**Kick-off: outdoor security patrol robot**

Our dealers' customers guard station forecourts, car parks and campuses, and can't staff every night round. They want a small wheeled patrol robot that drives the round itself and shows the control room a visible and a thermal picture. We plan 100 a year.

**Size.** At most 700 mm long, 560 wide (barrier lanes) and 1,100 high, and 55 kg. Ground clearance 70 mm.

**Driving.** Paved ground and 10 degree ramps, at 1.4 m/s or more. If power fails it must stop upright and hold on the ramp, and a guard must then be able to push it away. A 60 N push at camera height on level ground must not tip it. Two people lift it; each lifting point takes 250 N.

**Endurance.** 6 hours at an average of 115 W, on a 25.6 V supply. Our dock is a post 100 mm wide and 210 high, with an infrared beacon and three sprung contacts (plus, pilot, minus) one above another, 20 mm apart, the middle one 180 mm above the floor. The robot may arrive 40 mm off to either side.

**Watching.** Both cameras at least 700 mm up, looking the same way: all round at 50 degrees/s, and from 45 degrees down to 70 up at 35 degrees/s. A survey satellite antenna, 152 mm across with a 5/8 inch, 11 threads per inch mount, needs open sky.

**People.** Seeing someone 1.5 m ahead, it must slow to 0.1 m/s before reaching them. Anyone beside it must be able to stop it by hand.

**Surroundings.** Rain from any side, -10 to 45 °C.

**Service.** Dealers' mechanics work with hand tools, and must reach the fuses without opening the body.

We assemble robots from bought units and contract-made pieces. We have two fitters and no hardened injection tools.

# The design

**Staying upright on its own wheels**

I budget 50 kg: 12.5 for two drives with wheels, 7 for the battery, 11.5 for mast and camera head, and the rest for frame, covers, casters and electronics. Placing these masses puts the centre of gravity about 130 mm behind the front axle and 300 mm up. Both figures must be checked on scales.

The robot has to turn on the spot. Four fixed wheels, 364 mm apart lengthwise on a 448 mm track, would scrub: 0.7 x 490 N x 0.182 m = 62 N m, or 17 N m of wheel torque a side. Climbing a 10 degree ramp at 0.5 m/s² asks only (85 + 25 + 15 N) x 0.125 m / 2 = 7.8 N m a wheel, with 15 N for rolling resistance. So I drive two 250 mm front wheels and let swivel casters follow. One caster would always touch the ground, but in its worst position the robot tips sideways at about 52 N m, against 47 from the 60 N push. Two casters 196 mm apart raise that to about 75. Each sweeps a 94.5 mm radius, so they pass with 7 mm to spare.

Forward pitching limits the braking. The rear lifts at 490 N x 130/300 = 212 N, or 13 N m a wheel. A brake equal to the motor's rated 0.64 N m would give 16 N m through a 25:1 reducer. I order 0.32 N m brakes: 8 N m at the wheel, where holding on the ramp asks 5.3. The driver brakes with 10 N m at most. A key switch at the rear releases the brakes, fed by the battery or by 24 V on the charge socket, so that a stranded robot can be pushed.

Each 200 W servo gives 0.64 x 25 x 0.9 = 14 N m and, at 3,000 rpm, 1.57 m/s. There are 276 mm between the side plates, and a 112 mm motor would leave 26 mm a side for a straight reducer. The motors therefore stand upright on right-angle gearboxes.

The tyre's middle lies 86 mm from the gearbox face. With a threefold jolt on the 165 N wheel load, a 14 mm output shaft would see 495 N x 86 mm / 269 mm³ = 158 MPa, reversing each turn, before its keyway is counted. So a 20 mm C45 axle runs in two 6004 bearings in its own housing. The outer bearing carries 495 x 44/16 = 1.4 kN, well within its static rating of 5 kN. The housing has 0.1 mm of play in the side plate and centres on the gearbox shaft before its screws are tightened.

**Low weight, dry electrics**

Two 8 mm aluminium side plates carry everything. They are laser cut, and the gearbox seats are bored afterwards. Folded steel members of 2 and 3 mm join them. The 25.6 V, 28 Ah pack lies low behind the axle. Above it a 2 mm aluminium shelf carries computer, servo driver, router, satellite receiver, inertial unit and chassis board. Converter, relays, contactor and fuses sit on the rear beam.

Deck and lower body are vacuum formed in ASA from 5 mm sheet, which draws down to 3.5 and 2.8 mm. Injection tools are ruled out, and laid-up glass fibre would take hand work on every cover. Forming asks for 3 degrees of draft and rounded edges. Over 338 mm and 30 degrees the plastic grows 0.7 mm more than the aluminium, so the lower body's screws tighten on 7 mm sleeves in 9 mm holes. A formed well keeps caster spray from the electrics, and a fan draws through a filter in its roof.

**A mast that clamps metal to metal**

Two 35 x 20 mm aluminium bars, 190 mm apart, carry scanner and head and leave room for the leads between them. Their foot must not clamp the plastic deck, which would creep. Four M6 screws hold it directly to steel brackets on the side plates. At 7 N m they give 23 kN together, which keeps a 112 mm joint shut up to 23 kN x 112/6 = 430 N m. The push asks 24 N m there. The bars' own ends, 35 mm long on four more M6, stay shut up to 134 N m. The deck lies on a foam gasket, and the handle bolts pass it in sleeves.

**Looking all round**

The visible camera with its infrared lamps and the thermal camera sit in separate pods, 108 mm either side of the pan axis, on one tilt shaft. One large housing on a single side would need a counterweight.

A 20 m/s gust on one pod, tilted up, asks about 240 Pa x 0.0115 m² x 0.108 m = 0.3 N m of pan torque, and starting the head about 0.2. A NEMA 17 stepper through a 50:1 worm gives 0.17 x 50 x 0.36 = 3 N m at 60 degrees/s. A belt would need a brake to hold the head. The worm's 3.8 degree lead locks itself. A hand on a pod could then strip teeth, so each wheel sits on a tolerance ring that slips at 7 N m, and absolute encoders on the shafts keep the true angle.

Power and network pass a slip ring in the pan shaft. The satellite signal doesn't suit that ring, so its cable hangs outside in a loop. That rules out endless turning. A sliding dog stops the head at 185 degrees each way.

Pods and head shells are investment cast in A356 with 3 mm walls. Milling a pod would turn a 2.8 kg block into about 0.4 kg. Rims are sand cast and turned, and tyres are pressed in rubber.

**Seeing people, and touching them last**

The laser scanner looks out 570 mm above the floor, and two range sensors look out low in the nose. Their field contacts go straight to a safety relay. Anything they see within 1.5 m holds the robot to 0.1 m/s and its drive to 8 N m a wheel, while braking keeps the driver's 10 N m. On the level, at 1.5 m/s² and with 0.1 s of delay, this takes 0.98 m. The safety edge in front then stops it in 5 + 3 + 3.3 = 11.3 mm, and it leads the tyres by 14.3. It is 352 mm long and doesn't cover the tyres. There I rely on the sensors. A foot put in from the side can escape them, and a safety edge above the 70 mm of ground clearance would pass over its toes. So each tyre needs a range sensor of its own that watches the floor just ahead of it; whether it sees a shoe in sun and rain is to be tested. Its place is to be worked out, and so are its inputs, as the safety relay's six field contacts are taken. Backing off the dock, the robot has only two ultrasonic sensors behind, which don't reach the relay. The driver must hold it to 0.1 m/s there, and a rear safety edge is to be worked out.

**Putting it together and getting back in**

The frame comes first, with the rear-beam units and the harness in rubber-lined clips. Then follow lower body, casters, drives, battery and the tested shelf. The top (deck, mast and head) is built on the bench and lowered onto locating pins, and pods and satellite antenna go on last. Four screws open the rear panel and bare all the fuses. Eight free the top. The shelf's notches are open to the side, so it lifts off the harness. Changing the battery means removing top, shelf and strap, which is slow.

**Check against the brief**

- Size: met, at 598 x 504 x 963 mm. Clearance: met, 85 mm under the screw heads.
- Mass: about 50 kg, or 51.5 with the larger pack below, to be weighed.
- Speed: met, 1.57 m/s while the pack gives 24 V.
- Ramp: torque met. Climbing steadily needs a grip of 85/260 = 0.33 before rolling resistance, so wet stone is to be tested. There is no suspension, and on uneven paving one of the four wheels can lift. It will be a caster, but on the ramp that leaves 81 N on one drive wheel, whose half of the 85 N then asks a grip of 0.52. If it slips on test, the casters need a rocking beam.
- Power failure: 8 N m is under the tipping limit and over the holding torque. To be tested with the real centre of gravity. Pushing it away: the brakes release while the battery can still feed them, but the force isn't shown. It is 15 N for rolling, 85 N more up a ramp, and the drag of both gearboxes, to be measured. Missed with a flat battery, until 24 V is put on the charge socket. The key switch needs a small 24 V reserve battery of its own; where it lies and how it is kept charged are to be worked out.
- 60 N push: 47 N m against 64 forward, the worst direction. Met on estimated masses.
- Lifting: 250 N, 12.5 mm off the bracket's wall, gives 19 MPa at its fold, and DC01 yields at 140 or more. Met there; the bought handles are to be tested. They stand behind the centre of gravity, so the nose hangs low: they must move about 41 mm forward.
- Endurance: 717 Wh / 115 W = 6.2 h. Met when new and warm, with no reserve for ageing; at -10 °C the pack gives less, to be tested. At 80%, usual for such cells, it lasts 5 h: missed. It takes 690 / 0.8 / 25.6 = 34 Ah, and more if the test in the cold asks for it. At 34 Ah the pack grows from 125 to 125 x 34/28 = 152 mm in height, so the shelf must rise, and room for its units and leads under the deck is to be worked out; the robot comes to 51.5 kg and each handle to 253 N, to be tested too. Being lithium iron phosphate, the pack can't be charged below 0 °C, so it has a 60 W heating film that the dock feeds first: from -10 to 5 °C takes 7 kg x 1,000 J/kg K x 15 K / 60 W = 29 min, before losses, and the 8.5 kg of the 34 Ah pack take 35 min.
- Dock: met. The strips' straight part reaches 45 mm each way at the given heights.
- Cameras: met. The lenses are 777 mm up when level and 730 at 50 degrees down; 180 degrees each way at 60 degrees/s, 50 down and 80 up at 40.
- Antenna: met, it is the highest piece.
- Slowing for people: met on the level and, by the sum, down a 10 degree ramp. There 8 N m a wheel would leave 0.86 m/s², which takes 1.6 m from full speed, so the 8 N m limits driving only, not braking. With the driver's full 10 N m even a 55 kg robot slows at (160 - 94 N) / 55 kg = 1.2 m/s² and takes 1.2 m. Wet stone is to be tested here too.
- Stop by hand: missed for anyone who can't bend to it, as the button is only 385 mm up. It must be raised on a post to at least 600 mm, the usual lowest height for stop buttons, within reach from both sides and clear of the antenna's loop. The frame has to carry the post, as the plastic deck would give under a hard push; how it passes the deck, which lifts off with the top, is to be worked out.
- Rain, heat and cold: to be tested.
- Fuses: met, a hex key opens the rear panel's four screws and the body stays shut.
- Building: 100 a year leave about a fitter's week for each robot; the first ones are to be timed.

The model that follows lacks the reserve battery, the tyres' own range sensors, the 34 Ah pack with its higher shelf, the raised stop button, the rear safety edge and the handles' place further forward. Every one holds up its release, as each mends a danger or a missed target.

design.py (build123d, millimetres) builds the pieces and their assembly, and ends with product, the parts list, where each made piece names the folder of its shop programs. Its other words: bodies: what moves as one, the first standing still; joins: how the copies of a body hold; joints: a tree, each at 0 in the pose drawn; stops: copies that meet at the end of a range; couples: gears, screws, belts and cables; followers: pushed along until they touch; rolls: how it runs on the floor; cables: drawn only; order: each copy with the way it comes from, and how far; show: about six seconds of the product at work; along: threaded on before the wire is fixed; pushed: stays until it is moved on; yearly: how many are made in a year; spec: the ratings, loads, sizes and flows of such a product; drives: what moves each axis; unit: two parts of one bought reducer or screw. Part 1 of 5:

FILE: design.py
"""Wheeled security patrol robot: two driven wheels, two casters, a scanner mast and a twin-pod pan and tilt camera.

x points to the rear, y to the robot's right, z up; the origin lies on the floor under the drive axle.
"""
import functools
import math

from build123d import *


SIDES = (-1, 1)  # left, right
UP, DOWN, FORE, AFT, LEFT, RIGHT = (0, 0, 1), (0, 0, -1), (-1, 0, 0), (1, 0, 0), (0, -1, 0), (0, 1, 0)
ON_TOP, BELOW = (Align.CENTER, Align.CENTER, Align.MIN), (Align.CENTER, Align.CENTER, Align.MAX)
CLEAR = {3: 3.4, 4: 4.5, 5: 5.5, 6: 6.6, 8: 9}  # clearance holes
PITCH = {3: 0.5, 4: 0.7, 5: 0.8, 6: 1, 8: 1.25}
CLINCH = {3: (4.2, 6.3, 1.5), 4: (5.4, 7.9, 2), 5: (6.4, 8.7, 2), 6: (8.7, 11, 4), 8: (10.5, 12.7, 5.5)}  # clinch nuts: shank, body, height
SLIP = 0.02  # taken off a shaft that slides into a reamed or bored seat

# Both formed covers
BODY_X, DRAFT = 171, 3
LEAN = math.tan(math.radians(DRAFT))

# Deck
DECK_L, DECK_W, DECK_R, DECK_EDGE = 570, 470, 56, 7
DECK_WALL = 3.5  # drawn from 5 mm sheet
SEAM_Z, SKIRT_Z, SHOULDER_Z, DECK_Z = 268, 300, 328, 398
FLANK, TOP_L = 30, 126
TERRACE_X, TERRACE_L, TERRACE_W, TERRACE_Z = 356, 120, 344, 353
ROD_X, ROD_Y, ROD_Z, ROD_TOP = 319, 134, 377, 622
BUTTON_X, BUTTON_Y = 384, 90
SONAR_Y, SONAR_D, SKIRT_HOLE_Z = 80, 18, 284
SKIRT_SCREW_Y, CORNER_SCREW_TURN = 149, 10
PLUG_X, PLUG_Z, PLUG_D = 93, 317, 15  # a driver reaches the top's four screws through these holes
CABLE_CAP_AT, CABLE_CAP, CABLE_CAP_HOLE = (164, -136), (44, 10), 8  # the microphone's lead enters the body under this cap
DECK_SEAM = (-48, 340, 2, 0.5)  # the line up each side behind the front corner: x, top, cutter, depth
HANDLE_SPAN, HANDLE_Y = 88, 160
HANDLE_SLEEVE = 10  # the handles stand on sleeves, so that their bolts don't crush the deck
PANEL_HOLE, BULKHEAD_HOLE = 22.3, 16.2  # for 22 mm controls and N-type bulkhead sockets

# Lower body
TUB_L, TUB_W, TUB_R, TUB_EDGE = 560, 460, 51, 6
TUB_WALL = 2.8  # drawn from 5 mm sheet
TUB_Z, TAIL_Z, WAIST_Z, BAND_Z, TUB_TOP = 88, 114, 196, 226, 272
STEP_X, STEP_TOP_X, BEVEL_X, TAIL_W, TAIL_R = 249, 262, 274, 372, 35
ARCH_R, WELL_Y, WELL_CORNER = 136, 172, 5
TAIL_OPENING = (364, 146, 344, 40)  # middle, length, width, corner: the caster well is glued into it
CASTER_WELL_WALL = 1.6  # drawn from 2.5 mm sheet, and as thick as the casters' washers
SLEEVE_D, SLEEVE_FLANGE, SLEEVE_HOLE = 7, (12, 1), 9  # the body's screws tighten on sleeves, and the plastic is free to grow
DRAINS = [(140, s * 158) for s in SIDES]
RECESS_Z, RECESS_W, RECESS_H, RECESS_WALL = 216, 250, 78, 3

# Nose: places on the front wall, across and up from its middle
NOSE_Z = 180
BUMPER_V, BUMPER_L, BUMPER_CAP, BUMPER_SCREWS, BUMPER_LEAD = 61, 352, 6, (-110, 0, 110), 60
NOSE_SCREWS = [(s * 115, 19) for s in SIDES]
STRIP_L, STRIP_W, STRIP_T, STRIP_PITCH, STRIP_SINK, STRIP_SPAN = 104, 13, 5, 20, 1.5, 70
BLOCK_L, BLOCK_W, BLOCK_T = 116, 66, 4
STRIP_BOSS, STRIP_PROUD, STRIP_THREAD = 8, 6.6, 8.2  # the terminals stand proud of the wall inside, so their screws clamp metal only
CONTACT_RING, CONTACT_WASHER = (14, 8), (15, 1)  # each washer squeezes a rubber sleeve by 11 to 24%, on a wall 0.5 thinner to 0.5 thicker
STRIP_BOSS_L = BLOCK_T - STRIP_SINK + TUB_WALL + STRIP_PROUD
STRIP_STUDS = [(s * STRIP_SPAN / 2, k * STRIP_PITCH) for k in (-1, 0, 1) for s in SIDES]
DOCK_EYE_V, DOCK_EYE = -57, (26, 14)
HOOD_U, HOOD_V, HOOD_W, POCKET, POCKET_DEPTH = 132, -48, 64, (56, 24), 16
HOOD_SCREWS, RANGER_SCREWS = [(s * 20, 19) for s in SIDES], [(s * 18, 0) for s in SIDES]

# Frame
FRAME_Y, PLATE_T, PLATE_TOP = 138, 8, 262
FLOOR_Z, SHEET_T, HEAVY_T = TUB_Z + TUB_WALL, 2, 3
PLATE_Y, EDGE_Y, FLOOR_X = FRAME_Y + PLATE_T, FRAME_Y + PLATE_T / 2, (45, 233)
FLOOR_SCREWS = [(x, s * EDGE_Y) for x in FLOOR_X for s in SIDES]
FRAME_HOLE = 6  # for M5, with room for the scatter of the folds
NOSE_RIB = 20
NOSE_PLATE_V, NOSE_FLANGE, NOSE_FLANGE_SCREWS = (6, 80), 48, [(v, -36) for v in (20, 66)]
BEAM_X, BEAM_H, BEAM_SCREWS = (252, 419), 36, [(x, 178) for x in (272, 334, 396)]
SHELF_X, SHELF_Z, SHELF_LIP, SHELF_SCREW_X = (40, 372), 248, 12, (51, BODY_X, 360)  # it lies on the side plates and lifts out upward
SHELF_SCREWS = [(x, s * EDGE_Y) for x in SHELF_SCREW_X for s in SIDES]
EAR, EAR_TOP, PLATE_R = (58, 105), 328, 6  # the side plates' ears carry the top: from and to, each way from the mast
BRACKET_L, BRACKET_EDGE, BRACKET_LIP, LOCATING_PIN = 112, 290, (152, 16, 25), (5, 14)  # lip: length, height, flare
BRACKET_SCREWS, BRACKET_PINS = ([(BODY_X + s * PLUG_X, z) for s in SIDES] for z in (316, 300))
BATTERY_X, BATTERY, PAD_T, PAD_SQUEEZE = 138, (150, 270, 125), 6, 2  # it goes in from above
TRAY_L, TRAY_H, TRAY_SCREWS, TRAY_Z = 200, 28, [(BATTERY_X + s * 86, 109) for s in SIDES], FLOOR_Z + SHEET_T
BATTERY_Z = TRAY_Z + PAD_T - PAD_SQUEEZE
STRAP_L, STRAP_W, STRAP_STUDS = 196, 50, [(BATTERY_X + s * 89, 0) for s in SIDES]
SPEAKER_X, SPEAKER_SCREWS = -62, [(0, s * 32) for s in SIDES]
FAN_X, FAN_SPAN, FAN_SLOT, FAN_PITCH, FAN_SLOTS = 352, 50, 8, 11.5, (32, 50, 56, 50, 32)
FAN_SCREWS, FILTER = [(FAN_X + i * FAN_SPAN / 2, j * FAN_SPAN / 2) for i in SIDES for j in SIDES], (66, 10, 3)  # filter: side, height, base
PANEL_T, PANEL_SCREWS = 1.5, [(s * 111, v) for s in SIDES for v in (-26, 14)]
PANEL_PARTS = {"Main switch": (-22, -10), "Network socket": (84, 2), "Charge socket": (-76, -4)}
RESET_AT, RELEASE_AT, METER_AT, METER_SCREWS = (58, -18), (24, -18), (32, 10), (-16, 16)

# Bought electrics: middle x and y, length, width, height, and half the spans of their M4 screws, which go in from above
SHELF_UNITS = {"Computer": (130, -68, 170, 124, 58, 55, 56), "Servo driver": (130, 80, 150, 100, 36, 45, 44), "Router": (305, -86, 100, 88, 30, 22, 38),
               "Satellite receiver": (290, -6, 70, 50, 22, 0, 19), "Inertial unit": (84, 12, 40, 26, 20, 26, 0)}
BEAM_UNITS = {"Converter": (282, -96, 52, 64, 30, 0, 26), "Contactor": (282, -38, 46, 44, 56, 0, 16), "Safety relay": (282, 10, 50, 44, 60, 0, 16),
              "Charge relay": (282, 55, 40, 38, 36, 0, 13), "Regulator": (282, 102, 52, 48, 26, 0, 18)}
UNIT_BASE = 3
FUSE_BLOCK_AT, FUSE_BLOCK, FUSE_EAR, FUSE_EARS = (352, -73), (20, 62, 70), (11, 2.5), [(-18, -25), (18, 25)]  # its fuses pull out through the rear panel's opening
FUSE_FORMS = {"E": (29.2, 8.9, 21.6, 8, 12.7), "C": (19.1, 5.1, 12.3, 5.2, 6.5)}  # ISO 8820-3: the body's length, width and height, the blades' width and length
FUSES, FUSE_H, FUSE_SUNK = {"Main fuse": (21, "E"), "Charge fuse": (5, "C"), "Supply fuse": (-9, "C"), "Brake fuse": (-23, "C")}, 51, 6
BOARD_T, STANDOFF_L = 1.6, 8
CHASSIS_BOARD_AT, CHASSIS_BOARD, CHASSIS_BOARD_HOLES = (302, 80), (116, 96), (106, 86)
CHASSIS_SOCKETS = {"supply": (-42, -42, 0), "head": (-27.5, -42, 0), "drives": (-12, -42, 0), "computer": (3, -42, 0), "fan": (21, -42, 0), "lamp": (31, -42, 0), "charge": (41, -42, 0),
                   **{name: (-52, y, 90) for name, y in (("inertial", -27), ("battery", -14), ("dock", -3), ("range 1", 17), ("range 2", 28))},
                   **{f"sonar {k}": (x, 42, 0) for k, x in enumerate((-41, -29, 29, 41), 1)}, "stop": (-22, -20, 0)}

# What carries and shields the harness
CLIP_BORE, CLIP_WALL, CLIP_W, CLIP_REACH = 12, 1.5, 10, 14  # rubber-lined P-clips; reach: from the loop's middle to the screw
CLIP_RISE = CLIP_BORE / 2 + CLIP_WALL
TRUNK_Z, TRUNK_HOLES, TRUNK_CLIP_X, TRUNK_GROMMET = 222, (30, 277), (80, 155, 230), (22, 15)  # the nose's leads pass the battery outside the right side plate
RISER_X, RISER_CLIP_Z = 232, 268  # a bundle rises at each rear ear, in a notch of the shelf that is open to the side
TRUNK_SCREWS, RISER_SCREW = [(x, TRUNK_Z + CLIP_REACH) for x in TRUNK_CLIP_X], (RISER_X + CLIP_REACH, RISER_CLIP_Z)
NOTCH_X, NOTCH_Y, NOTCH_R, EDGE_STRIP = (220, 242), (112, 133), 8, (1.5, 4)  # strip: wall, lips
TRAY_BOND, SHELF_BOND, BOND_LUG = (226, 90), (228, 88), (10, 1, 11, 14)  # M5 studs on bare metal; lug: eye, thickness, reach and height of its barrel

# Drive wheel; heights run outward from the side plate
AXLE_Z, TYRE_D, TYRE_W, TREAD_D, TREAD_BLOCKS, TREAD_GAP = 125, 250, 56, 240, 48, 6.5
RIM_D, RIM_LIP, RIM_W, RIM_WEB, RIM_PCD, RIM_PILOT = 204, 211, 54, 6, 80, 40
SERVO_SQUARE, SERVO_PILOT, SERVO_PCD, SERVO_SHAFT, SERVO_KEY = 62, 50, 70, 14, 5  # the 60 mm servo flange
GEAR_RATIO, ELBOW, MOTOR_SEAT, MOTOR_L = 25, 84, 72, 112
AXLE_D, WHEEL_BEARING, WHEEL_SPACER = 20, (20, 42, 12), 4  # 6004
HOUSING_D, HOUSING_L, HOUSING_FLANGE, BEARING_SEAT = 54, 70, 10, 28
CLIP_SEAT = BEARING_SEAT + 2 * WHEEL_BEARING[2] + WHEEL_SPACER
HUB_NECK, HUB_D, HUB_FLANGE, HUB_FACE, HUB_KEY = 30, 96, 7, 78, (6, 18)
HUB_START, HUB_END = CLIP_SEAT + WHEEL_SPACER, HUB_FACE + RIM_WEB
SOCKET_D, SOCKET_DEPTH, CAP_D, CAP_T = 26, 25, 38, 5
DRIVE_WINDOW, HOUSING_SEAL_T = 66, 10  # a foam collar shuts this window round the housing
HOUSING_PLAY = 0.1  # at its pilot: the housing centres on the gearbox's shaft before its screws are tightened
SOCKET_KEYWAY, SOCKET_RELIEF = 20, 6  # the slotting tool runs out into a cross hole

# Caster: 125 x 32 wheel, plate 93 x 64 with holes at 74 x 44.5; each sweeps a radius of 94.5, so they pass each other by 7
CASTER_X, CASTER_Y, CASTER_H, CASTER_D, CASTER_W, TRAIL, CASTER_HOLES = TAIL_OPENING[0], 98, 155, 125, 32, 32, (74, 44.5)
BEAM_Z = CASTER_H + CASTER_WELL_WALL

# Mast
GASKET_T, GASKET_SQUEEZE, FOOT, FOOT_T = 4, 1.3, (116, 340), 8
FOOT_SCREW_SPAN = 56  # four M6 at 7 N m clamp the foot to its brackets, metal on metal; the joint stays shut to 430 N m
FOOT_Z = DECK_Z - DECK_WALL - GASKET_T + GASKET_SQUEEZE
POST, POST_Y, POST_BOLTS, MAST_TOP = (35, 20), 95, (-9, 9), 643
COLUMN_X, CLIP_Z = (156, 223), (462, 546, 610)
COLUMN_SCREW_Z = (470, 540, 610)  # from inside
COLUMN_Y, COLUMN_Z = POST_Y - POST[1] / 2, DECK_Z + 0.5  # rain runs out under its edge
CAP_SCREWS, CAP_LUG = [(x, 638) for x in (196, 210)], (26, 10, 9.5)  # they tie the column to lugs under the cap
COAX_ENTRY = (42, 420)  # where the antenna's cable enters the column
APRON_X, APRON_TOP, APRON_SIDE = 163, 445, 43
APRON_SCREWS = [(196, z) for z in (408, 423)]  # from outside: the apron slides out and bares the scanner's plugs
MAST_WAY, CABLE_SEAL_T = (206, 24, 100), 16  # cable way through deck and foot, wide enough for every plug: middle, length, width
MAST_LEADS = {"scanner data": (-40, 4), "scanner field": (-20, 3), "left camera": (-7, 3), "head": (0, 4), "right camera": (7, 3), "scanner supply": (22, 3),
              "antenna": (COAX_ENTRY[0], 4.5)}  # y and diameter, in one row along the seal's slit
SCANNER_PLUG, COAX_HOLE = (177, 428, 13), 16  # angled M12 plugs: x, height and length of their outlets; the column's hole passes a TNC plug
SCANNER_X, SCANNER_Z, SCANNER, SCANNER_SCREWS = 49, 448, (160, 155, 185), [(s * 66, z) for z in (483, 603) for s in SIDES]
CAP_X, CAP_W, CAP_STEP_Z, CAP_STEP_W, CAP_TOP, CAP_WALL = (128, 223), 216, 664, 150, 688, 8

# Head; heights run from the tilt axis
HEAD_X, HEAD_Z = 178, 786
BASE, BASE_H, BASE_BOLTS = (86, 96), 29, (56, 70)
HEAD_SOCKET, SOCKET_FLANGE, SOCKET_HOLES, CAP_HOLE = 16, (26, 2.5), 20, 37  # the socket comes wired to the slip ring, and both go in from below without turning
HEAD_PLUG = (666, 20)  # height and length of the angled plug's outlet
BASE_RING, BASE_GROOVE = (20, 2), (2.7, 1.5)  # the pan shaft's flange squeezes this O-ring by 25%, inside its screws; groove: width, depth
BASE_TOP = CAP_TOP + BASE_H - HEAD_Z
SHELL_W, SHELL_WALL, SHELL_EDGE = 120.4, 3, 5  # 0.2 clear of each cheek
SHELL_SIDE = [(-47, -48), (-33, -62), (92, -62), (108, -48), (108, 14), (66, 52), (-47, 52)]
SHELL_SCREW_X, ROOF_SCREW_Y = 12.5, 52.5  # in the roof and below the pods, where a driver reaches them with the pods on
SHELL_GAP, SHELL_GASKET_T, RING_GAP, RING_GASKET = 1, 1.5, 2, (3, 4)  # the rings' foam: width and thickness
SHELL_SEAM = (11, 1, 0.5)  # the line round the rear shell: height, width, depth
SHAFT_D, SHAFT_BORE, HEAD_BEARING, WORM_BEARING, TAIL_BEARING = 20, 13, (20, 32, 7), (5, 16, 5), (5, 14, 5)  # 6804, 625 and 605
HEAD_CLIP, HEAD_SPACER = (19, 1.2), 8.5
TOLERANCE_RING = (18, 6)  # root and width; the wheels slip on these rings before a hand on the head can hurt their teeth
CODE_RING, ENCODER_HEAD = 30, (7, 12, 5.5)  # absolute encoders on the shafts themselves
ENCODER_PAD, ENCODER_PAD_H, ENCODER_PAD_Z = (12, 6), 2, 20  # inside the cheek; it brings the tilt's read head over the middle of its track
SLIP_RING, SLIP_RING_Z, ROTOR_STUB, PAN_COLLAR = (12.5, 34), -66, (6, 8), (11, 2)  # a capsule in the pan shaft's bore, drawn up against a collar
MODULE, TEETH, WORM_D, WHEEL_W, BACKLASH, PRESSURE = 0.8, 50, 12, 9, 0.1, 20  # the module is the worm's axial one
WORM_LEAD, LEAD_ANGLE, CENTRES = math.pi * MODULE, math.degrees(math.atan(MODULE / WORM_D)), (MODULE * TEETH + WORM_D) / 2
WORM_L, WORM_RUN_OUT, WORM_END, COUPLING_X, COUPLING = 20, 14, 36, 30.5, (15, 16)
RETAINER, RETAINER_HOLE, RETAINER_BOLTS, WORM_THREAD = (28, 26), 13, (18, 16), 7.5
TILT_WHEEL_Y = 29
YOKE_X, YOKE_Y, YOKE_Z, YOKE_FLOOR, YOKE_BOSS = (-30, 56), 49, -58, -47, -37
YOKE_ROOM, YOKE_WALL, FRONT_TOP, YOKE_TOP, YOKE_BOSS_Y, YOKE_RIB = 23, 7, -14, -4, 22, 10  # the room reaches so far each way from the axes
STEPPER, STEPPER_L, STEPPER_HOLES, STEPPER_PILOT, STEPPER_SHAFT = 42, 40, 31, 22, 18  # NEMA 17, tapped M3 in its flange
STEPPER_X = YOKE_X[1] + HEAVY_T
WORM_Y = (-CENTRES, TILT_WHEEL_Y)
WORM_SEAT = YOKE_X[0] + WORM_BEARING[2] - 0.1  # the bearing stands proud, and the retainer clamps it
PAN_UPPER = -CENTRES - WHEEL_W / 2 - HEAD_SPACER - HEAD_BEARING[2]
PAN_LOWER = PAN_UPPER - HEAD_SPACER - HEAD_BEARING[2]
PAN_FLANGE, PAN_FLANGE_T, PAN_PCD, PAN_SEAL_D, PAN_TOP = 46, 5, 35, 22, -18
NECK_D, NECK_H, NECK_PCD = 58, 10, 40
PAN_RANGE, PAN_OVERRUN = 180, 5  # each way; the end of a groove under the neck ring takes a dog along, to the end of its slot in the base
DOG_R, DOG_W, DOG_H, DOG_ARC, DOG_TRAVEL, DOG_PLAY = 26, 3.2, 8.5, 30, 30, 0.2
DOG_SLOT_ARC, DOG_SLOT_DEPTH = DOG_ARC + 2 * DOG_TRAVEL, 5
DOG_GROOVE_ARC, DOG_GROOVE_DEPTH = DOG_ARC + 2 * (PAN_RANGE + PAN_OVERRUN - DOG_TRAVEL), 3
BASE_DRAIN = 3  # the slot drains through the base, and out of a notch at the foot of its left side
CHEEK_L, CHEEK_T, CHEEK_TOP, CHEEK_BOSS, CHEEK_BOSS_H = 56, 8, 48.9, 40, 4
CHEEK_SCREWS, CHEEK_DOWELS, CHEEK_JOINT_Z = (-20, 20), (-6, 6), -52.5
TILT_RANGE, TILT_COLLAR, TILT_SEAL_D, STRIKER_Y, STOP_R, STOP_TURN = (-50, 80), 26, 28, 41, 23, 80  # the stops lie 2 degrees beyond the range
STOP_PIN = (5, 20)
HEAD_BOARD_X, HEAD_BOARD, HEAD_BOARD_HOLES, BOARD_TRAY_X = 63, (54, 94), (46, 86), (22.5, 92)
HEAD_SOCKETS = {"mast": (-22.5, 0, 90), "left pod": (-22.5, -15.5, 90), "right pod": (-22.5, 16.5, 90), "tilt encoder": (-22.5, -31, 90), "pan encoder": (-22.5, 31, 90),
                "pan motor": (-10, -42.5, 0), "tilt motor": (-10, 42.5, 0)}
ANTENNA_X, ANTENNA_PCD, ANTENNA_FLANGE, ANTENNA_POST, ANTENNA_Z, ANTENNA_D = 21, 31, (41, 8), 20, 114, 152
ANTENNA_THREAD, ANTENNA_PITCH, ANTENNA_STUD = 15.875, 2.309, 19  # 5/8-11 UNC survey thread
ROOF_Z = SHELL_SIDE[-1][1]

# Pods; places run from the pod's middle on the tilt axis
POD_Y, POD, POD_X, POD_R, POD_WALL = 108, 88, (-66, 65), 9, 3
FACE_T, FACE_LIP, FACE_SCREWS, LENS_Z, LAMP_Z, LAMP_Y = 14, 4, (-20, 20), -9, 26, 14
FACE_SCREW_X, CAMERA_SCREWS = POD_X[0] + 10.5, (-27, 27)
POD_SEAT = 83.2  # milled in the casting's mouth, 0.6 into each wall
FACE_PLAY, FACE_GROOVE, FACE_CORD = 0.1, (5, 2.5, 1.45), 2  # groove: start, width, depth; it squeezes the O-ring by 18 to 28%, wherever the face lies
POD_HOLE, POD_GROOVE = 20.5, (18.2, 2)  # root and width of the tilt shaft's grooves; the pod's wall squeezes an 18 x 1.5 O-ring by 23%
WIPER_GLAND, POD_LEAD_IN = (4.6, 1.3), 0.8
WINDOW_D, GLASS, THERMAL_D, WIPER_AT, WIPER_L, WIPER_SWING = 48, (43, 4), 32, (-31, -29), 60, 90
THERMAL_RECESS = (46, 0.6)
CLAMP_L, CLAMP_Z, CLAMP_T, CLAMP_SCREW_Z = 40, (-33, 28), 12, -16
CLAMP_BOLTS = [(-12, 20), (12, 20), (12, -26)]
CLAMP_SPOT = (4.2, 1.5)  # a set screw in this spot lines both pods up before they are clamped
TILT_END = POD_Y - POD / 2 + POD_WALL + CLAMP_T
RIB_Y, RIB_H, VISOR_X, VISOR_T, VISOR_R, VISOR_LIP = 24, 3, (-83, 54), 1.5, 10, 20
VISOR_SCREWS = [(x, s * RIB_Y) for x in (-38, 34) for s in SIDES]


def at(point, way=UP, across=None):
    """A place whose z axis points along way."""
    across = across or (AFT if abs(Vector(way).normalized().X) < 0.9 else RIGHT)
    way = Vector(way).normalized()
    return Location(Plane(point, x_dir=Vector(across) - way * way.dot(Vector(across)), z_dir=way))


def grid(length, width, x=0, y=0):
    return [(x + i * length / 2, y + j * width / 2) for i in SIDES for j in SIDES]


def ring(diameter, count, start=45):
    turns = [math.radians(start + 360 * k / count) for k in range(count)]
    return [(diameter / 2 * math.cos(a), diameter / 2 * math.sin(a)) for a in turns]


def unit_feet(units):
    return [foot for x, y, _, _, _, a, b in units.values() for foot in sorted(set(grid(2 * a, 2 * b, x, y)))]


def skirt(rim, turn):
    """A place on the deck's skirt over a point of its rim, facing outward at that turn from the rear."""
    out = Vector(math.cos(math.radians(turn)), math.sin(math.radians(turn)), 0)
    return at(Vector(*rim, SKIRT_HOLE_Z) - out * (SKIRT_HOLE_Z - SEAM_Z) * LEAN, out + Vector(0, 0, LEAN))


def flank_in(z):
    """How far the deck's flank lies inside its rim at height z."""
    return (SKIRT_Z - SEAM_Z) * LEAN + (z - SKIRT_Z) * math.tan(math.radians(FLANK))


FLIP = Rot(180, 0, 0)
NOSE = at((BODY_X - TUB_L / 2 + (TUB_TOP - NOSE_Z) * LEAN, 0, NOSE_Z), (-1, 0, -LEAN), LEFT)
PANEL = at((BEAM_X[1] + RECESS_WALL, 0, RECESS_Z), AFT, RIGHT)
DRIVES = [at((0, s * PLATE_Y, AXLE_Z), (0, s, 0), (-s, 0, 0)) for s in SIDES]
HEAD = Pos(HEAD_X, 0, HEAD_Z)
CORNERS = [(BODY_X - DECK_L / 2 + DECK_R, s * (DECK_W / 2 - DECK_R), s * (90 + CORNER_SCREW_TURN)) for s in SIDES]
SONARS = [skirt((BODY_X + e * DECK_L / 2, s * SONAR_Y), 90 - 90 * e) for e in SIDES for s in SIDES]
SKIRT_SCREWS = [*(skirt((x + DECK_R * math.cos(math.radians(a)), y + DECK_R * math.sin(math.radians(a))), a) for x, y, a in CORNERS),
                *(skirt((BODY_X + DECK_L / 2, s * SKIRT_SCREW_Y), 0) for s in SIDES)]
PLUGS = [at((BODY_X + e * PLUG_X, s * (DECK_W / 2 - flank_in(PLUG_Z)), PLUG_Z), (0, s, math.tan(math.radians(FLANK)))) for e in SIDES for s in SIDES]
HANDLE_BOLTS = grid(HANDLE_SPAN, 2 * HANDLE_Y, BODY_X)
FOOT_SCREWS = grid(FOOT_SCREW_SPAN, 2 * HANDLE_Y, BODY_X)
BRACKET_HOLES = [(s * span / 2, HANDLE_Y) for span in (HANDLE_SPAN, FOOT_SCREW_SPAN) for s in SIDES]
FUSE_STUDS = [(FUSE_BLOCK_AT[0] + x, FUSE_BLOCK_AT[1] + y) for x, y in FUSE_EARS]
MAST_BOLTS = [(BODY_X + x, s * POST_Y) for s in SIDES for x in POST_BOLTS]
CASTER_BOLTS = [p for s in SIDES for p in grid(*CASTER_HOLES, CASTER_X, s * CASTER_Y)]
NOSE_PLATE_SCREWS = [((NOSE * Pos(0, v, w)).position.X, (NOSE * Pos(0, v, w)).position.Z) for v, w in NOSE_FLANGE_SCREWS]
FRAME_SCREWS = [*NOSE_PLATE_SCREWS, *BEAM_SCREWS, *TRAY_SCREWS]
STOP_PINS = [(s * STOP_R * math.sin(math.radians(STOP_TURN)), STOP_R * math.cos(math.radians(STOP_TURN))) for s in SIDES]
STRIKER_TURN = -sum(TILT_RANGE) / 2


# Sketches and features that many pieces share

def section(*corners, rounds=()):
    """Half the section of a round piece, as (radius, height); rounds: (radius, height, fillet)."""
    with BuildSketch(Plane.XZ) as sketch:
        with BuildLine():
            Polyline(*corners, close=True)
        make_face()
        for r, z, size in rounds:
            fillet(sketch.vertices().sort_by_distance((r, z, 0))[0], size)
    return sketch.sketch


def outline(plane, *corners, radius=0):
    with BuildSketch(plane) as sketch:
        with BuildLine():
            Polyline(*corners, close=True)
        make_face()
        if radius:
            fillet(sketch.vertices(), radius)
    return sketch.sketch


def rounded(z, length, width, radius, x=0, y=0):
    with BuildSketch(Plane.XY.offset(z)) as sketch:
        with Locations((x, y)):
            RectangleRounded(length, width, radius) if radius else Rectangle(length, width)
    return sketch.sketch


def folded(plane, corners, thickness, radius=None):
    """The section of a folded sheet whose middle runs through the corners."""
    with BuildLine() as middle:
        FilletPolyline(*corners, radius=(radius or thickness) + thickness / 2)
    faces = []
    for edge in middle.edges():
        rails = [[tuple(round(v, 6) for v in edge @ u + (edge % u).cross(Vector(UP)) * s * thickness / 2) for u in (0, 0.5, 1)] for s in SIDES]
        sides = [Edge.make_line(r[0], r[2]) if edge.geom_type == GeomType.LINE else Edge.make_three_point_arc(*r) for r in rails]
        face = Face(Wire([*sides, *(Edge.make_line(rails[0][k], rails[1][k]) for k in (0, 2))]))
        faces.append(face if face.normal_at().Z > 0 else -face)
    with BuildSketch(plane) as sketch:
        add(faces)
    return sketch.sketch


def channel(x, half, base, rise, thickness):
    """The section at x of a U whose outside is 2 * half wide; its legs rise (or hang) from its outer face at base."""
    y, z = half - thickness / 2, base + math.copysign(thickness / 2, rise)
    return folded(Plane.YZ.offset(x), [(-y, base + rise), (-y, z), (y, z), (y, base + rise)], thickness)


def bore(places, diameter, depth, sink=0, point=False):
    """The room that holes take: they run down from their places, with a 90 degree countersink of that diameter or a drill's point."""
    r = diameter / 2
    mouth = [(sink / 2, 0), (r, r - sink / 2)] if sink else [(r, 0)]
    hole = Solid.revolve(section((0, 0), *mouth, (r, -depth), (0, -depth - 0.36 * r * point)).face(), 360, Axis.Z)
    return [hole.moved(p if isinstance(p, Location) else Pos(*p)) for p in places]


def tapped(places, d, depth):
    """The room of blind tapped holes: the thread, and the drill that goes three pitches deeper."""
    r, core, floor = d / 2, (d - PITCH[d]) / 2, depth + 3 * PITCH[d]
    hole = Solid.revolve(section((0, 0), (r, 0), (r, -depth), (core, -depth), (core, -floor), (0, -floor - 0.36 * core)).face(), 360, Axis.Z)
    return [hole.moved(p) for p in places]


def on(z, points, way=UP):
    return [at((x, y, z), way) for x, y in points]


def beside(y, points):
    """Places (x, z) on both side faces at that distance, facing outward."""
    return [at((x, s * y, z), (0, s, 0)) for s in SIDES for x, z in points]


def sink(d):
    """Countersink for an ISO 10642 head."""
    return 2.24 * d + 0.1


def creases(solid, above):
    """The sharp outside edges of a solid between two heights."""
    found = []
    for edge in solid.edges():
        faces = [face for face in solid.faces() if any(edge.is_same(own) for own in face.edges())]
        if len(faces) == 2 and above[0] < edge.center().Z < above[1]:
            a, b = (face.normal_at(edge @ 0.5) for face in faces)
            if a.get_angle(b) > 4 and not solid.is_inside(edge @ 0.5 + (a - b).normalized() * 0.3):
                found.append(edge)
    return found


CUT = Mode.SUBTRACT


# Covers

@functools.cache
def deck_body(wall=0):
    """The deck as one solid, or the room that lies a wall's thickness inside it."""
    lean, past = math.tan(math.radians(FLANK)), 20
    knee = SKIRT_Z - wall * math.tan(math.radians(FLANK + DRAFT) / 2)
    inset = lambda z: flank_in(z) + wall / math.cos(math.radians(FLANK))
    level = lambda z, d: rounded(z, DECK_L - 2 * d, DECK_W - 2 * d, DECK_R - d, BODY_X)
    slope = math.atan((DECK_Z - SHOULDER_Z) / (DECK_L / 2 - flank_in(SHOULDER_Z) - TOP_L / 2))
    d, drop = wall * math.tan(math.radians(90 - FLANK) / 2), 26
    terrace = lambda z, g: rounded(z, TERRACE_L + 2 * g, TERRACE_W + 2 * g, 16 + g, TERRACE_X)
    with BuildPart() as body:
        loft([level(SEAM_Z - past, wall - past * LEAN), level(knee, inset(knee)), level(360, inset(360)),
              rounded(DECK_Z - wall, DECK_L / 2, DECK_W - 2 * inset(DECK_Z - wall), 10, BODY_X)], ruled=True)
        for s in SIDES:
            ridge = (BODY_X + s * TOP_L / 2, 0, DECK_Z - wall / math.cos(slope))
            split(bisect_by=Plane(ridge, z_dir=(s * math.sin(slope), 0, math.cos(slope))), keep=Keep.BOTTOM)
        loft([terrace(TERRACE_Z - wall, -d), terrace(TERRACE_Z - wall - drop, drop * lean - d)], ruled=True)
        with Locations([(ROD_X, s * ROD_Y, ROD_Z - wall) for s in SIDES]):  # level seats for the rod antennas
            Cone(15.5 - d + drop * lean, 15.5 - d, drop, align=BELOW)
        fillet(creases(body.part.solid(), (SEAM_Z, DECK_Z + 1)), DECK_EDGE - wall)
    return body.part


def mast_openings(z, play):
    """Where the posts and the cable way pass the deck and its gasket; between them the deck is whole, and sheds the rain."""
    with BuildSketch(Plane.XY.offset(z)) as openings:
        with Locations([(BODY_X, s * POST_Y) for s in SIDES]):
            RectangleRounded(POST[0] + 2 * play, POST[1] + 2 * play, 2 + play)
        with Locations((MAST_WAY[0], 0)):
            RectangleRounded(*MAST_WAY[1:], 8)
    return openings.sketch


def deck_seam_way(side):
    """Where the middle of a ball cutter runs: from below the rim over the skirt's knee and up the flank."""
    x, top, cutter, depth = DECK_SEAM
    proud, low = cutter / 2 - depth, SEAM_Z - cutter
    corners = [(low, (low - SEAM_Z) * LEAN, DRAFT, 0), (SKIRT_Z, flank_in(SKIRT_Z), (DRAFT + FLANK) / 2, (FLANK - DRAFT) / 2), (top, flank_in(top), FLANK, 0)]
    out = lambda lean, half: Vector(0, side * math.cos(math.radians(lean)), math.sin(math.radians(lean))) * proud / math.cos(math.radians(half))
    with BuildLine() as way:
        FilletPolyline(*(Vector(x, side * (DECK_W / 2 - inset), z) + out(lean, half) for z, inset, lean, half in corners), radius=DECK_EDGE + proud)
    return way.wire()


def deck_seam(side):
    way, r = deck_seam_way(side), DECK_SEAM[2] / 2
    with BuildPart() as seam:
        with BuildSketch(Plane(way @ 0, z_dir=way % 0)):
            Circle(r)
        sweep(path=way)
        with Locations(at(way @ 1, way % 1)):
            Sphere(r, 0, 90, align=None)
    return seam.part


def make_deck():
    with BuildPart() as deck:
        add(deck_body())
        split(bisect_by=Plane.XY.offset(SEAM_Z))
        add(deck_body(DECK_WALL), mode=CUT)
        add([deck_seam(s) for s in SIDES], mode=CUT)
        extrude(mast_openings(DECK_Z, 1), -2 * DECK_WALL, dir=UP, mode=CUT)
        add(bore(on(DECK_Z, [CABLE_CAP_AT]), CABLE_CAP_HOLE, 6), mode=CUT)
        add(bore(on(DECK_Z, HANDLE_BOLTS), HANDLE_SLEEVE + 1, 6), mode=CUT)
        add(bore(on(ROD_Z, [(ROD_X, s * ROD_Y) for s in SIDES]), BULKHEAD_HOLE, 6), mode=CUT)
        add(bore(on(TERRACE_Z, [(BUTTON_X, s * BUTTON_Y) for s in SIDES]), PANEL_HOLE, 6), mode=CUT)
        for places, d in ((SONARS, SONAR_D), (SKIRT_SCREWS, CLEAR[4]), (PLUGS, PLUG_D)):
            add(bore([p * Pos(0, 0, 1) for p in places], d, 7), mode=CUT)
    return deck.part


@functools.cache
def tub_body(wall=0):
    """The lower body as one solid, or the room that lies a wall's thickness inside it."""
    past, bevel, step = 20, wall * math.tan(math.radians(27)), wall * math.tan(math.radians(32))
    inset = lambda z, top=TUB_TOP: (top - z) * LEAN + wall
    full = lambda z: rounded(z, TUB_L - 2 * inset(z), TUB_W - 2 * inset(z), TUB_R - inset(z), BODY_X)
    tail = lambda z: rounded(z, TUB_L - 2 * inset(z), TAIL_W - 2 * inset(z, WAIST_Z), TAIL_R - inset(z, WAIST_Z), BODY_X)
    with BuildPart() as nose:
        extrude(full(TUB_TOP + past), TUB_TOP + past - TUB_Z - wall, dir=DOWN)
        draft(nose.faces().filter_by(lambda face: abs(face.normal_at().Z) < 0.01), Plane((0, 0, TUB_TOP + past), z_dir=DOWN), DRAFT)
        for s in SIDES:
            way = Vector(1, s * 0.5, -0.55).normalized()
            split(bisect_by=Plane(Vector(BEVEL_X, s * (TUB_W / 2 - 8), TAIL_Z) - way * wall, z_dir=way), keep=Keep.BOTTOM)
        split(bisect_by=Plane.YZ.offset(380), keep=Keep.BOTTOM)
    with BuildPart() as wells:
        with BuildSketch(Plane.XZ.offset(WELL_Y - past)):
            with BuildLine():
                arch = CenterArc((0, AXLE_Z), ARCH_R + wall, DRAFT, 180 - 2 * DRAFT)
                Polyline(arch @ 1, arch @ 1 + (arch % 1) * 80, arch @ 0 - (arch % 0) * 80, arch @ 0)
            make_face()
        extrude(amount=120)
        split(bisect_by=Plane((0, wall - WELL_Y, TUB_Z), z_dir=(0, -1, -LEAN)))
        fillet(wells.faces().sort_by(Axis.Y)[-1].edges().sort_by(Axis.Z)[1:], WELL_CORNER + wall)
        mirror(about=Plane.XZ)
    with BuildPart() as body:
        loft([tail(TUB_Z + wall), tail(WAIST_Z + bevel), full(BAND_Z + bevel), full(TUB_TOP + past)], ruled=True)
        split(bisect_by=Plane.YZ.offset(200))
        add(nose.part)
        extrude(outline(Plane.XZ, (STEP_X - step, TUB_Z + wall), (STEP_TOP_X - step, TAIL_Z + wall), (500, TAIL_Z + wall), (500, 50), (STEP_X - step, 50)), TUB_W, both=True, mode=CUT)
        add(wells.part, mode=CUT)
        fillet(creases(body.part.solid(), (0, TUB_TOP + past - 1)), TUB_EDGE - wall)
    return body.part


TUB_NOSE_HOLES = [(STRIP_BOSS + 0.5, STRIP_STUDS), (SLEEVE_HOLE, NOSE_SCREWS), (CLEAR[4], [(u, BUMPER_V) for u in BUMPER_SCREWS]), (8, [(BUMPER_LEAD, BUMPER_V)]),
                  (CLEAR[3], [(s * HOOD_U + u, HOOD_V + v) for s in SIDES for u, v in HOOD_SCREWS])]
RECESS_X = BODY_X + TUB_L / 2 - (TUB_TOP - RECESS_Z) * LEAN
TUB_WINDOWS = {FORE: [(NOSE * Pos(u, v, -TUB_WALL / 2), length + 0.6, width + 0.6, 2) for u, v, (length, width) in ((0, DOCK_EYE_V, DOCK_EYE), *((s * HOOD_U, HOOD_V, POCKET) for s in SIDES))],
               AFT: [(Pos(RECESS_X - TUB_WALL, 0, RECESS_Z), RECESS_W + 1, RECESS_H + 1.4, 6.5)],
               **{(0, s, 0): [(Pos(0, s * WELL_Y, AXLE_Z), DRIVE_WINDOW, DRIVE_WINDOW, 6)] for s in SIDES}}
TUB_FLOOR_HOLES = [(SLEEVE_HOLE, FLOOR_SCREWS), (3, DRAINS), (CLEAR[4], [(SPEAKER_X + x, y) for x, y in SPEAKER_SCREWS]),
                   (6, [(SPEAKER_X + x, y) for x, y in [(0, 0), *ring(28, 8, 0)]])]


def make_lower_body():
    with BuildPart() as tub:
        add(tub_body())
        split(bisect_by=Plane.XY.offset(TUB_TOP), keep=Keep.BOTTOM)
        add(tub_body(TUB_WALL), mode=CUT)
        extrude(rounded(TAIL_Z - 1, *TAIL_OPENING[1:], TAIL_OPENING[0]), 8, mode=CUT)
        for way, windows in TUB_WINDOWS.items():  # each is routed square to the wall across from it, on which the body lies
            for place, *size in windows:
                extrude(at(place.position, Vector(way) + Vector(0, 0, LEAN)) * rounded(-16, *size), 26, mode=CUT)
        for d, points in TUB_NOSE_HOLES:
            add(bore([NOSE * p for p in on(1, points)], d, 6), mode=CUT)
        for d, points in TUB_FLOOR_HOLES:
            add(bore(on(FLOOR_Z + 1, points), d, 6), mode=CUT)
    return tub.part


@functools.cache
def caster_well_body(wall=0):
    """The caster well as one solid, or the room inside it."""
    x, length, width, corner = TAIL_OPENING
    past, inset = 20, wall + 0.05
    with BuildPart() as body:
        extrude(rounded(TAIL_Z - past, length - 2 * inset, width - 2 * inset, corner - inset, x), BEAM_Z - wall - TAIL_Z + past)
        draft(body.faces().filter_by(lambda face: abs(face.normal_at().Z) < 0.01), Plane.XY.offset(TAIL_Z), DRAFT)
        fillet(body.edges().group_by(Axis.Z)[-1], TUB_EDGE - wall)
    return body.part


CASTER_WELL_HOLES = [(17, CASTER_BOLTS), (CLEAR[4], FAN_SCREWS)]
FAN_INLET = 56


def make_caster_well():
    """Shuts the electrics off from the casters' spray; its roof and the casters' washers are bedded on the beam in sealant."""
    with BuildPart() as well:
        add(caster_well_body())
        split(bisect_by=Plane.XY.offset(TAIL_Z))
        add(caster_well_body(CASTER_WELL_WALL), mode=CUT)
        for d, points in (*CASTER_WELL_HOLES, (FAN_INLET, [(FAN_X, 0)])):
            add(bore(on(BEAM_Z, points), d, CASTER_WELL_WALL), mode=CUT)
    return well.part


def make_housing_seal():
    """Fills a wheel well's window round the bearing housing."""
    with BuildPart() as seal:
        extrude(rounded(0, DRIVE_WINDOW + 4, DRIVE_WINDOW + 4, 8), HOUSING_SEAL_T)
        Cylinder(HOUSING_D / 2 - 1.2, HOUSING_SEAL_T, align=ON_TOP, mode=CUT)
    return seal.part


def make_panel_gasket():
    """Stuck inside the rear wall, it hugs the panel box."""
    with BuildPart() as gasket:
        extrude(rounded(0, RECESS_W + 12, RECESS_H + 12, 12), PAD_T)
        extrude(rounded(0, RECESS_W - 3, RECESS_H - 3, 4.5), PAD_T, mode=CUT)
    return gasket.part


def cover_sleeve_section():
    (flange, thickness), r = SLEEVE_FLANGE, CLEAR[4] / 2
    return section((r, -TUB_WALL), (SLEEVE_D / 2, -TUB_WALL), (SLEEVE_D / 2, 0), (flange / 2, 0), (flange / 2, thickness), (r, thickness))


def make_cover_sleeve():
    with BuildPart() as sleeve:
        revolve(cover_sleeve_section(), Axis.Z)
    return sleeve.part


def lug_section():
    """A block glued inside the lower body's rim that rises behind the deck's skirt; radii run from the middle of a corner."""
    tub = lambda z: (TUB_R - TUB_WALL - (TUB_TOP - z) * LEAN - 0.1, z)
    deck = lambda z: (DECK_R - DECK_WALL - (z - SEAM_Z) * LEAN - 0.05, z)
    return section(tub(257), tub(TUB_TOP + 0.5), deck(TUB_TOP + 3), deck(292), (39, 292), (39, 257))


LUG_INSERT = skirt((DECK_R, 0), 0) * Pos(0, 0, -DECK_WALL - 0.1)


def make_corner_lug():
    with BuildPart() as lug:
        revolve(lug_section().rotate(Axis.Z, -9), Axis.Z, 18)
        add(bore([LUG_INSERT * Pos(0, 0, 1)], 5, 10), mode=CUT)
    return lug.part


def make_rear_lug():
    with BuildPart() as lug:
        extrude(lug_section(), 12, both=True)
        add(bore([LUG_INSERT * Pos(0, 0, 1)], 5, 10), mode=CUT)
    return lug.part


def make_panel_box():
    skin = RECESS_X - PANEL.position.X
    with BuildPart() as box:
        extrude(rounded(-RECESS_WALL, RECESS_W, RECESS_H, 6), 40)
        extrude(rounded(0, RECESS_W - 2 * RECESS_WALL, RECESS_H - 2 * RECESS_WALL, 3), 40, mode=CUT)
        split(bisect_by=Plane((0, 0, skin), z_dir=(0, -LEAN, 1)), keep=Keep.BOTTOM)
        extrude(rounded(0, 202, 54, 4, 0, -3), -RECESS_WALL, mode=CUT)
        add(bore(on(0, PANEL_SCREWS), CLEAR[4], RECESS_WALL), mode=CUT)
    return box.part


def make_rear_panel():
    top, t = RECESS_H / 2 - RECESS_WALL - 1.5, PANEL_T
    with BuildPart() as panel:
        extrude(folded(Plane.YZ, [(-top, t / 2), (top, t / 2), (top, 31), (top - 9, 31)], t), RECESS_W / 2 - RECESS_WALL - 2, both=True)
        add(bore(on(t, PANEL_SCREWS), CLEAR[4], t), mode=CUT)
        add(bore(on(t, PANEL_PARTS.values()), PANEL_HOLE, t), mode=CUT)
        add(bore(on(t, [RESET_AT, RELEASE_AT]), 12.2, t), mode=CUT)
        add(bore(on(t, [(METER_AT[0] + u, METER_AT[1]) for u in METER_SCREWS]), CLEAR[3], t), mode=CUT)
        add(bore(on(t, [METER_AT]), 10, t), mode=CUT)
    return panel.part


def make_sensor_hood():
    with BuildPart() as hood:
        extrude(rounded(0, HOOD_W, 46, 3, 0, 6), 1.5)
        extrude(outline(Plane.YZ, (29, 0), (29, 3), (19, 13), (10, 13), (10, 0)), HOOD_W / 2, both=True)
        extrude(outline(Plane.YZ, (-10, 0), (-13, 4), (-17, 1.5), (-17, 0)), HOOD_W / 2 - 3, both=True)
        extrude(rounded(0, *POCKET, 2), -POCKET_DEPTH)
        extrude(rounded(2 - POCKET_DEPTH, POCKET[0] - 4, POCKET[1] - 4, 1), 30, mode=CUT)
        add(bore(on(0, HOOD_SCREWS, DOWN), 4, 7), mode=CUT)
        add(bore(on(-POCKET_DEPTH, RANGER_SCREWS, DOWN), CLEAR[3], 2), mode=CUT)
        add(bore(on(-POCKET_DEPTH, [(0, 0)], DOWN), 8, 2), mode=CUT)
    return hood.part


def make_contact_block():
    with BuildPart() as block:
        extrude(rounded(0, BLOCK_L, BLOCK_W, 7), BLOCK_T)
        chamfer(block.edges().group_by(Axis.Z)[-1], 1)
        with BuildSketch(Plane.XY.offset(BLOCK_T)):
            with GridLocations(0, STRIP_PITCH, 1, 3):
                SlotOverall(STRIP_L + 0.4, STRIP_W + 0.4)
        extrude(amount=-STRIP_SINK, mode=CUT)
        add(bore(on(BLOCK_T, STRIP_STUDS), STRIP_BOSS + 0.5, BLOCK_T), mode=CUT)
    return block.part


def make_contact_strip():
    with BuildPart() as strip:
        with BuildSketch():
            SlotOverall(STRIP_L, STRIP_W)
        extrude(amount=STRIP_T)
        chamfer(strip.edges().group_by(Axis.Z)[-1], 1)
        with GridLocations(STRIP_SPAN, 0, 2, 1):  # terminal bosses
            Cylinder(STRIP_BOSS / 2, STRIP_BOSS_L, align=BELOW)
        add(bore(on(-STRIP_BOSS_L, [(s * STRIP_SPAN / 2, 0) for s in SIDES], DOWN), 4, STRIP_THREAD), mode=CUT)
        add(bore(on(-STRIP_BOSS_L, [(s * STRIP_SPAN / 2, 0) for s in SIDES], DOWN), 3.3, STRIP_THREAD + 1.2, point=True), mode=CUT)
    return strip.part


# Frame

PLATE_EDGE = [*(at((x, FLOOR_Z, PLATE_T / 2), LEFT) for x in FLOOR_X), *(at((x, SHELF_Z - SHEET_T, PLATE_T / 2), RIGHT) for x in SHELF_SCREW_X)]


def make_side_plate():
    tail, ledge, end = BEAM_Z + 0.4, SHELF_Z - SHEET_T, BEAM_X[1] - 4
    ears = [(BODY_X + u, z) for a, b in (EAR[::-1], (-EAR[0], -EAR[1])) for u, z in ((a, ledge), (a, EAR_TOP), (b, EAR_TOP), (b, ledge))]
    with BuildPart() as plate:
        extrude(outline(Plane.XY, (-70, FLOOR_Z), (240, FLOOR_Z), (276, tail), (end, tail), (end, ledge), *ears, (-20, ledge), (-40, PLATE_TOP), (-92, PLATE_TOP), (-92, 180), (-70, 166),
                        radius=PLATE_R), PLATE_T, dir=UP)
        for x, z, length, height in ((-17, 204, 50, 44), (BODY_X - 28, 172, 170, 80), (347, 205, 96, 24)):
            extrude(rounded(0, length, height, 10, x, z), PLATE_T, mode=CUT)
        add(bore(on(PLATE_T, [(0, AXLE_Z)]), SERVO_PILOT, PLATE_T), mode=CUT)
        add(bore(on(PLATE_T, [(x, AXLE_Z + z) for x, z in ring(SERVO_PCD, 4)]), CLEAR[5], PLATE_T), mode=CUT)
        add(bore(on(PLATE_T, [(x, TRUNK_Z) for x in TRUNK_HOLES]), TRUNK_GROMMET[0], PLATE_T), mode=CUT)
        for d, points in ((FRAME_HOLE, FRAME_SCREWS), (6, BRACKET_SCREWS), (LOCATING_PIN[0], BRACKET_PINS), (4, [*TRUNK_SCREWS, RISER_SCREW])):
            add(bore(on(PLATE_T, points), d, PLATE_T), mode=CUT)
        add(tapped(PLATE_EDGE, 4, 10), mode=CUT)
    return plate.part


def make_floor_tray():
    """Carries the battery, whose ends stand between its flanges."""
    with BuildPart() as tray:
        extrude(channel(BATTERY_X, FRAME_Y, FLOOR_Z, TRAY_H, SHEET_T), TRAY_L / 2, both=True)
        add(bore(beside(FRAME_Y, TRAY_SCREWS), CLINCH[5][0], SHEET_T), mode=CUT)
        add(bore(on(TRAY_Z, [*STRAP_STUDS, TRAY_BOND]), 5, SHEET_T), mode=CUT)
    return tray.part

def make_nose_plate():
    y, w = FRAME_Y - SHEET_T / 2, -TUB_WALL - SHEET_T / 2
    with BuildPart() as plate:
        extrude(folded(Plane.XZ.offset(-NOSE_PLATE_V[0]), [(-y, -NOSE_FLANGE), (-y, w), (y, w), (y, -NOSE_FLANGE)], SHEET_T), NOSE_PLATE_V[1] - NOSE_PLATE_V[0], dir=RIGHT)
        top = NOSE_PLATE_V[1] + 2 * SHEET_T  # a rib along the top carries a knock on the bumper to the sides
        extrude(folded(Plane.YZ, [(BUMPER_V, w), (top, w), (top, w - NOSE_RIB)], SHEET_T), FRAME_Y - 12, both=True)
        extrude(rounded(0, BLOCK_L, BLOCK_W + 6, 8), -10, mode=CUT)
        add(bore([at((s * FRAME_Y, v, w), (s, 0, 0)) for s in SIDES for v, w in NOSE_FLANGE_SCREWS], CLINCH[5][0], SHEET_T), mode=CUT)
        add(bore(on(-TUB_WALL, NOSE_SCREWS), CLINCH[4][0], SHEET_T), mode=CUT)
        add(bore(on(-TUB_WALL, [(u, BUMPER_V) for u in BUMPER_SCREWS]), CLEAR[4], SHEET_T), mode=CUT)
        add(bore(on(-TUB_WALL, [(BUMPER_LEAD, BUMPER_V)]), 12, SHEET_T), mode=CUT)
    return plate.part


def make_caster_beam():
    x, z, top = BEAM_X[1] - HEAVY_T / 2, BEAM_Z + HEAVY_T / 2, BEAM_Z + HEAVY_T
    with BuildPart() as beam:
        extrude(channel(BEAM_X[0], FRAME_Y, BEAM_Z, BEAM_H, HEAVY_T), BEAM_X[1] - BEAM_X[0] - 9, dir=AFT)
        extrude(folded(Plane.XZ, [(CASTER_X, z), (x, z), (x, PLATE_TOP)], HEAVY_T), FRAME_Y - 12, both=True)
        extrude(PANEL * rounded(0, 202, 54, 4, 0, -3), -10, mode=CUT)
        add(bore([PANEL * p for p in on(-RECESS_WALL, PANEL_SCREWS)], CLINCH[4][0], HEAVY_T), mode=CUT)
        add(bore(beside(FRAME_Y, BEAM_SCREWS), CLINCH[5][0], HEAVY_T), mode=CUT)
        add(bore(on(top, CASTER_BOLTS), CLEAR[8], HEAVY_T), mode=CUT)
        add(bore(on(top, FUSE_STUDS), 5, HEAVY_T), mode=CUT)
        add(bore(on(top, unit_feet(BEAM_UNITS)), CLINCH[4][0], HEAVY_T), mode=CUT)
        add(bore(on(top, FAN_SCREWS), CLEAR[4], HEAVY_T), mode=CUT)
        with BuildSketch(Plane.XY.offset(top)):  # the fan's inlet, too narrow for a finger
            for k, length in enumerate(FAN_SLOTS):
                with Locations((FAN_X, (k - 2) * FAN_PITCH)):
                    SlotOverall(length, FAN_SLOT)
        extrude(amount=-HEAVY_T, mode=CUT)
    return beam.part


def make_battery_strap():
    floor, top = TRAY_Z + SHEET_T / 2, BATTERY_Z + BATTERY[2] + PAD_T - PAD_SQUEEZE + SHEET_T / 2
    half = [(-STRAP_L / 2, floor), (-BATTERY[0] / 2 - 2, floor), (-BATTERY[0] / 2 - 2, top)]
    with BuildPart() as strap:
        extrude(folded(Plane.XZ, [(BATTERY_X + x, z) for x, z in [*half, *((-x, z) for x, z in reversed(half))]], SHEET_T), STRAP_W / 2, both=True)
        add(bore(on(floor + SHEET_T / 2, STRAP_STUDS), FRAME_HOLE, SHEET_T), mode=CUT)
    return strap.part


def make_battery_pad():
    with BuildPart() as pad:
        extrude(rounded(0, BATTERY[0] - 10, STRAP_W, 5), PAD_T)
    return pad.part


def riser_notch(z, side, grow=0):
    """A notch in the shelf that is open to the side, so that the shelf lifts off the harness."""
    return rounded(z, NOTCH_X[1] - NOTCH_X[0] + 2 * grow, 2 * (PLATE_Y + 2 - NOTCH_Y[0] + grow), NOTCH_R + grow, sum(NOTCH_X) / 2, side * (PLATE_Y + 2))


def make_shelf():
    front, rear, z = SHELF_X[0] + SHEET_T / 2, SHELF_X[1] - SHEET_T / 2, SHELF_Z - SHEET_T / 2
    with BuildPart() as shelf:
        extrude(folded(Plane.XZ, [(front, SHELF_Z + SHELF_LIP), (front, z), (rear, z), (rear, SHELF_Z + SHELF_LIP)], SHEET_T), PLATE_Y + 2, both=True)
        for x, y in grid(sum(EAR), 2 * (NOTCH_Y[1] + 10), BODY_X):  # notches round the ears and their clips
            extrude(rounded(SHELF_Z, EAR[1] - EAR[0] + 2 * PLATE_R + 2, 20, 2, x, y), -SHEET_T, mode=CUT)
        add(bore(on(SHELF_Z, [*SHELF_SCREWS, SHELF_BOND]), 5, SHEET_T), mode=CUT)
        add(bore(on(SHELF_Z, unit_feet(SHELF_UNITS)), CLINCH[4][0], SHEET_T), mode=CUT)
        add(bore(on(SHELF_Z, grid(*CHASSIS_BOARD_HOLES, *CHASSIS_BOARD_AT)), CLINCH[3][0], SHEET_T), mode=CUT)
        for s in SIDES:
            extrude(riser_notch(SHELF_Z, s), -SHEET_T, mode=CUT)
    return shelf.part


def make_mast_bracket():
    """The right one. It is screwed under the mast's foot and takes the handle's bolts; its lip leads it over the side plate's ears, and its notches land on their pins."""
    y, top, knee = PLATE_Y + HEAVY_T / 2, FOOT_Z - FOOT_T, BRACKET_EDGE - 6
    (lip_l, lip_h, flare), face, r = BRACKET_LIP, Plane.XZ.offset(-PLATE_Y), LOCATING_PIN[0] / 2 + 0.25
    side = [(PLUG_X + 16, BRACKET_EDGE), (PLUG_X + 16, EAR_TOP), (BRACKET_L / 2, top - 16)]
    lip_end = (y + lip_h * math.sin(math.radians(flare)), knee - lip_h * math.cos(math.radians(flare)))
    holes = lambda points: [at((x - BODY_X, PLATE_Y + HEAVY_T, z), RIGHT) for x, z in points]
    with BuildPart() as bracket:
        extrude(outline(face, *side, *((-x, z) for x, z in reversed(side))), HEAVY_T, dir=RIGHT)
        extrude(folded(Plane.YZ, [(y, top - 20), (y, top - HEAVY_T / 2), (FOOT[1] / 2, top - HEAVY_T / 2)], HEAVY_T), BRACKET_L / 2, both=True)
        extrude(folded(Plane.YZ, [(y, BRACKET_EDGE + 4), (y, knee), lip_end], HEAVY_T), lip_l / 2, both=True)
        for x, z in BRACKET_PINS:
            notch = [(s * u + x - BODY_X, v) for s in SIDES for u, v in [(r, z), (r, z - 3), (r + 5, BRACKET_EDGE)][::s]]
            extrude(outline(face, *notch), HEAVY_T, dir=RIGHT, mode=CUT)
        add(bore(holes(BRACKET_PINS), 2 * r, HEAVY_T), mode=CUT)
        add(bore(holes(BRACKET_SCREWS), CLEAR[6], HEAVY_T), mode=CUT)
        add(bore(on(top, BRACKET_HOLES), CLINCH[6][0], HEAVY_T), mode=CUT)
    return bracket.part


def bare_board(size, holes):
    with BuildPart() as board:
        extrude(rounded(0, *size, 0), BOARD_T)
        add(bore(on(BOARD_T, grid(*holes)), 3.2, BOARD_T), mode=CUT)
    return board.part


def make_chassis_board():
    return bare_board(CHASSIS_BOARD, CHASSIS_BOARD_HOLES)


def make_head_board():
    return bare_board(HEAD_BOARD, HEAD_BOARD_HOLES)


# Drive wheel

def keyway(width, length, z, floor):
    """The room of a round-ended keyway on the -x side of a shaft."""
    with BuildPart() as room:
        with BuildSketch(Plane((-floor, 0, z), x_dir=UP, z_dir=FORE)):
            SlotOverall(length, width)
        extrude(amount=2 * width)
    return room.part


def housing_section():
    r, groove = WHEEL_BEARING[1] / 2, 22.25  # DIN 472 groove
    pilot = (SERVO_PILOT - HOUSING_PLAY) / 2
    return section((18, -4), (pilot - 0.5, -4), (pilot, -3.5), (pilot, 0), (41, 0), (41, HOUSING_FLANGE), (HOUSING_D / 2, HOUSING_FLANGE), (HOUSING_D / 2, HOUSING_L - 1),
                   (HOUSING_D / 2 - 1, HOUSING_L), (r + 0.7, HOUSING_L), (r, HOUSING_L - 0.7), (r, CLIP_SEAT + 1.85), (groove, CLIP_SEAT + 1.85), (groove, CLIP_SEAT),
                   (r, CLIP_SEAT), (r, BEARING_SEAT), (18, BEARING_SEAT))


def make_bearing_housing():
    with BuildPart() as housing:
        revolve(housing_section(), Axis.Z)
        Box(SERVO_SQUARE, SERVO_SQUARE, 4 * HOUSING_L, mode=Mode.INTERSECT)
        add(bore(on(HOUSING_FLANGE, ring(SERVO_PCD, 4)), CLEAR[5], HOUSING_FLANGE), mode=CUT)
    return housing.part


def axle_section():
    r, end = AXLE_D / 2, HUB_END - 1
    return section((0, -2), (SOCKET_D / 2 - 0.5, -2), (SOCKET_D / 2, -1.5), (SOCKET_D / 2, BEARING_SEAT), (r + 0.005, BEARING_SEAT), (r + 0.005, CLIP_SEAT),
                   (r - SLIP / 2, CLIP_SEAT + 1), (r - SLIP / 2, end - 0.7), (r - 0.7, end), (0, end))


AXLE_KEY_Z = (HUB_START + HUB_END) / 2 - 1
AXLE_RELIEF = at((SOCKET_D / 2, 0, SOCKET_KEYWAY - 1), AFT)
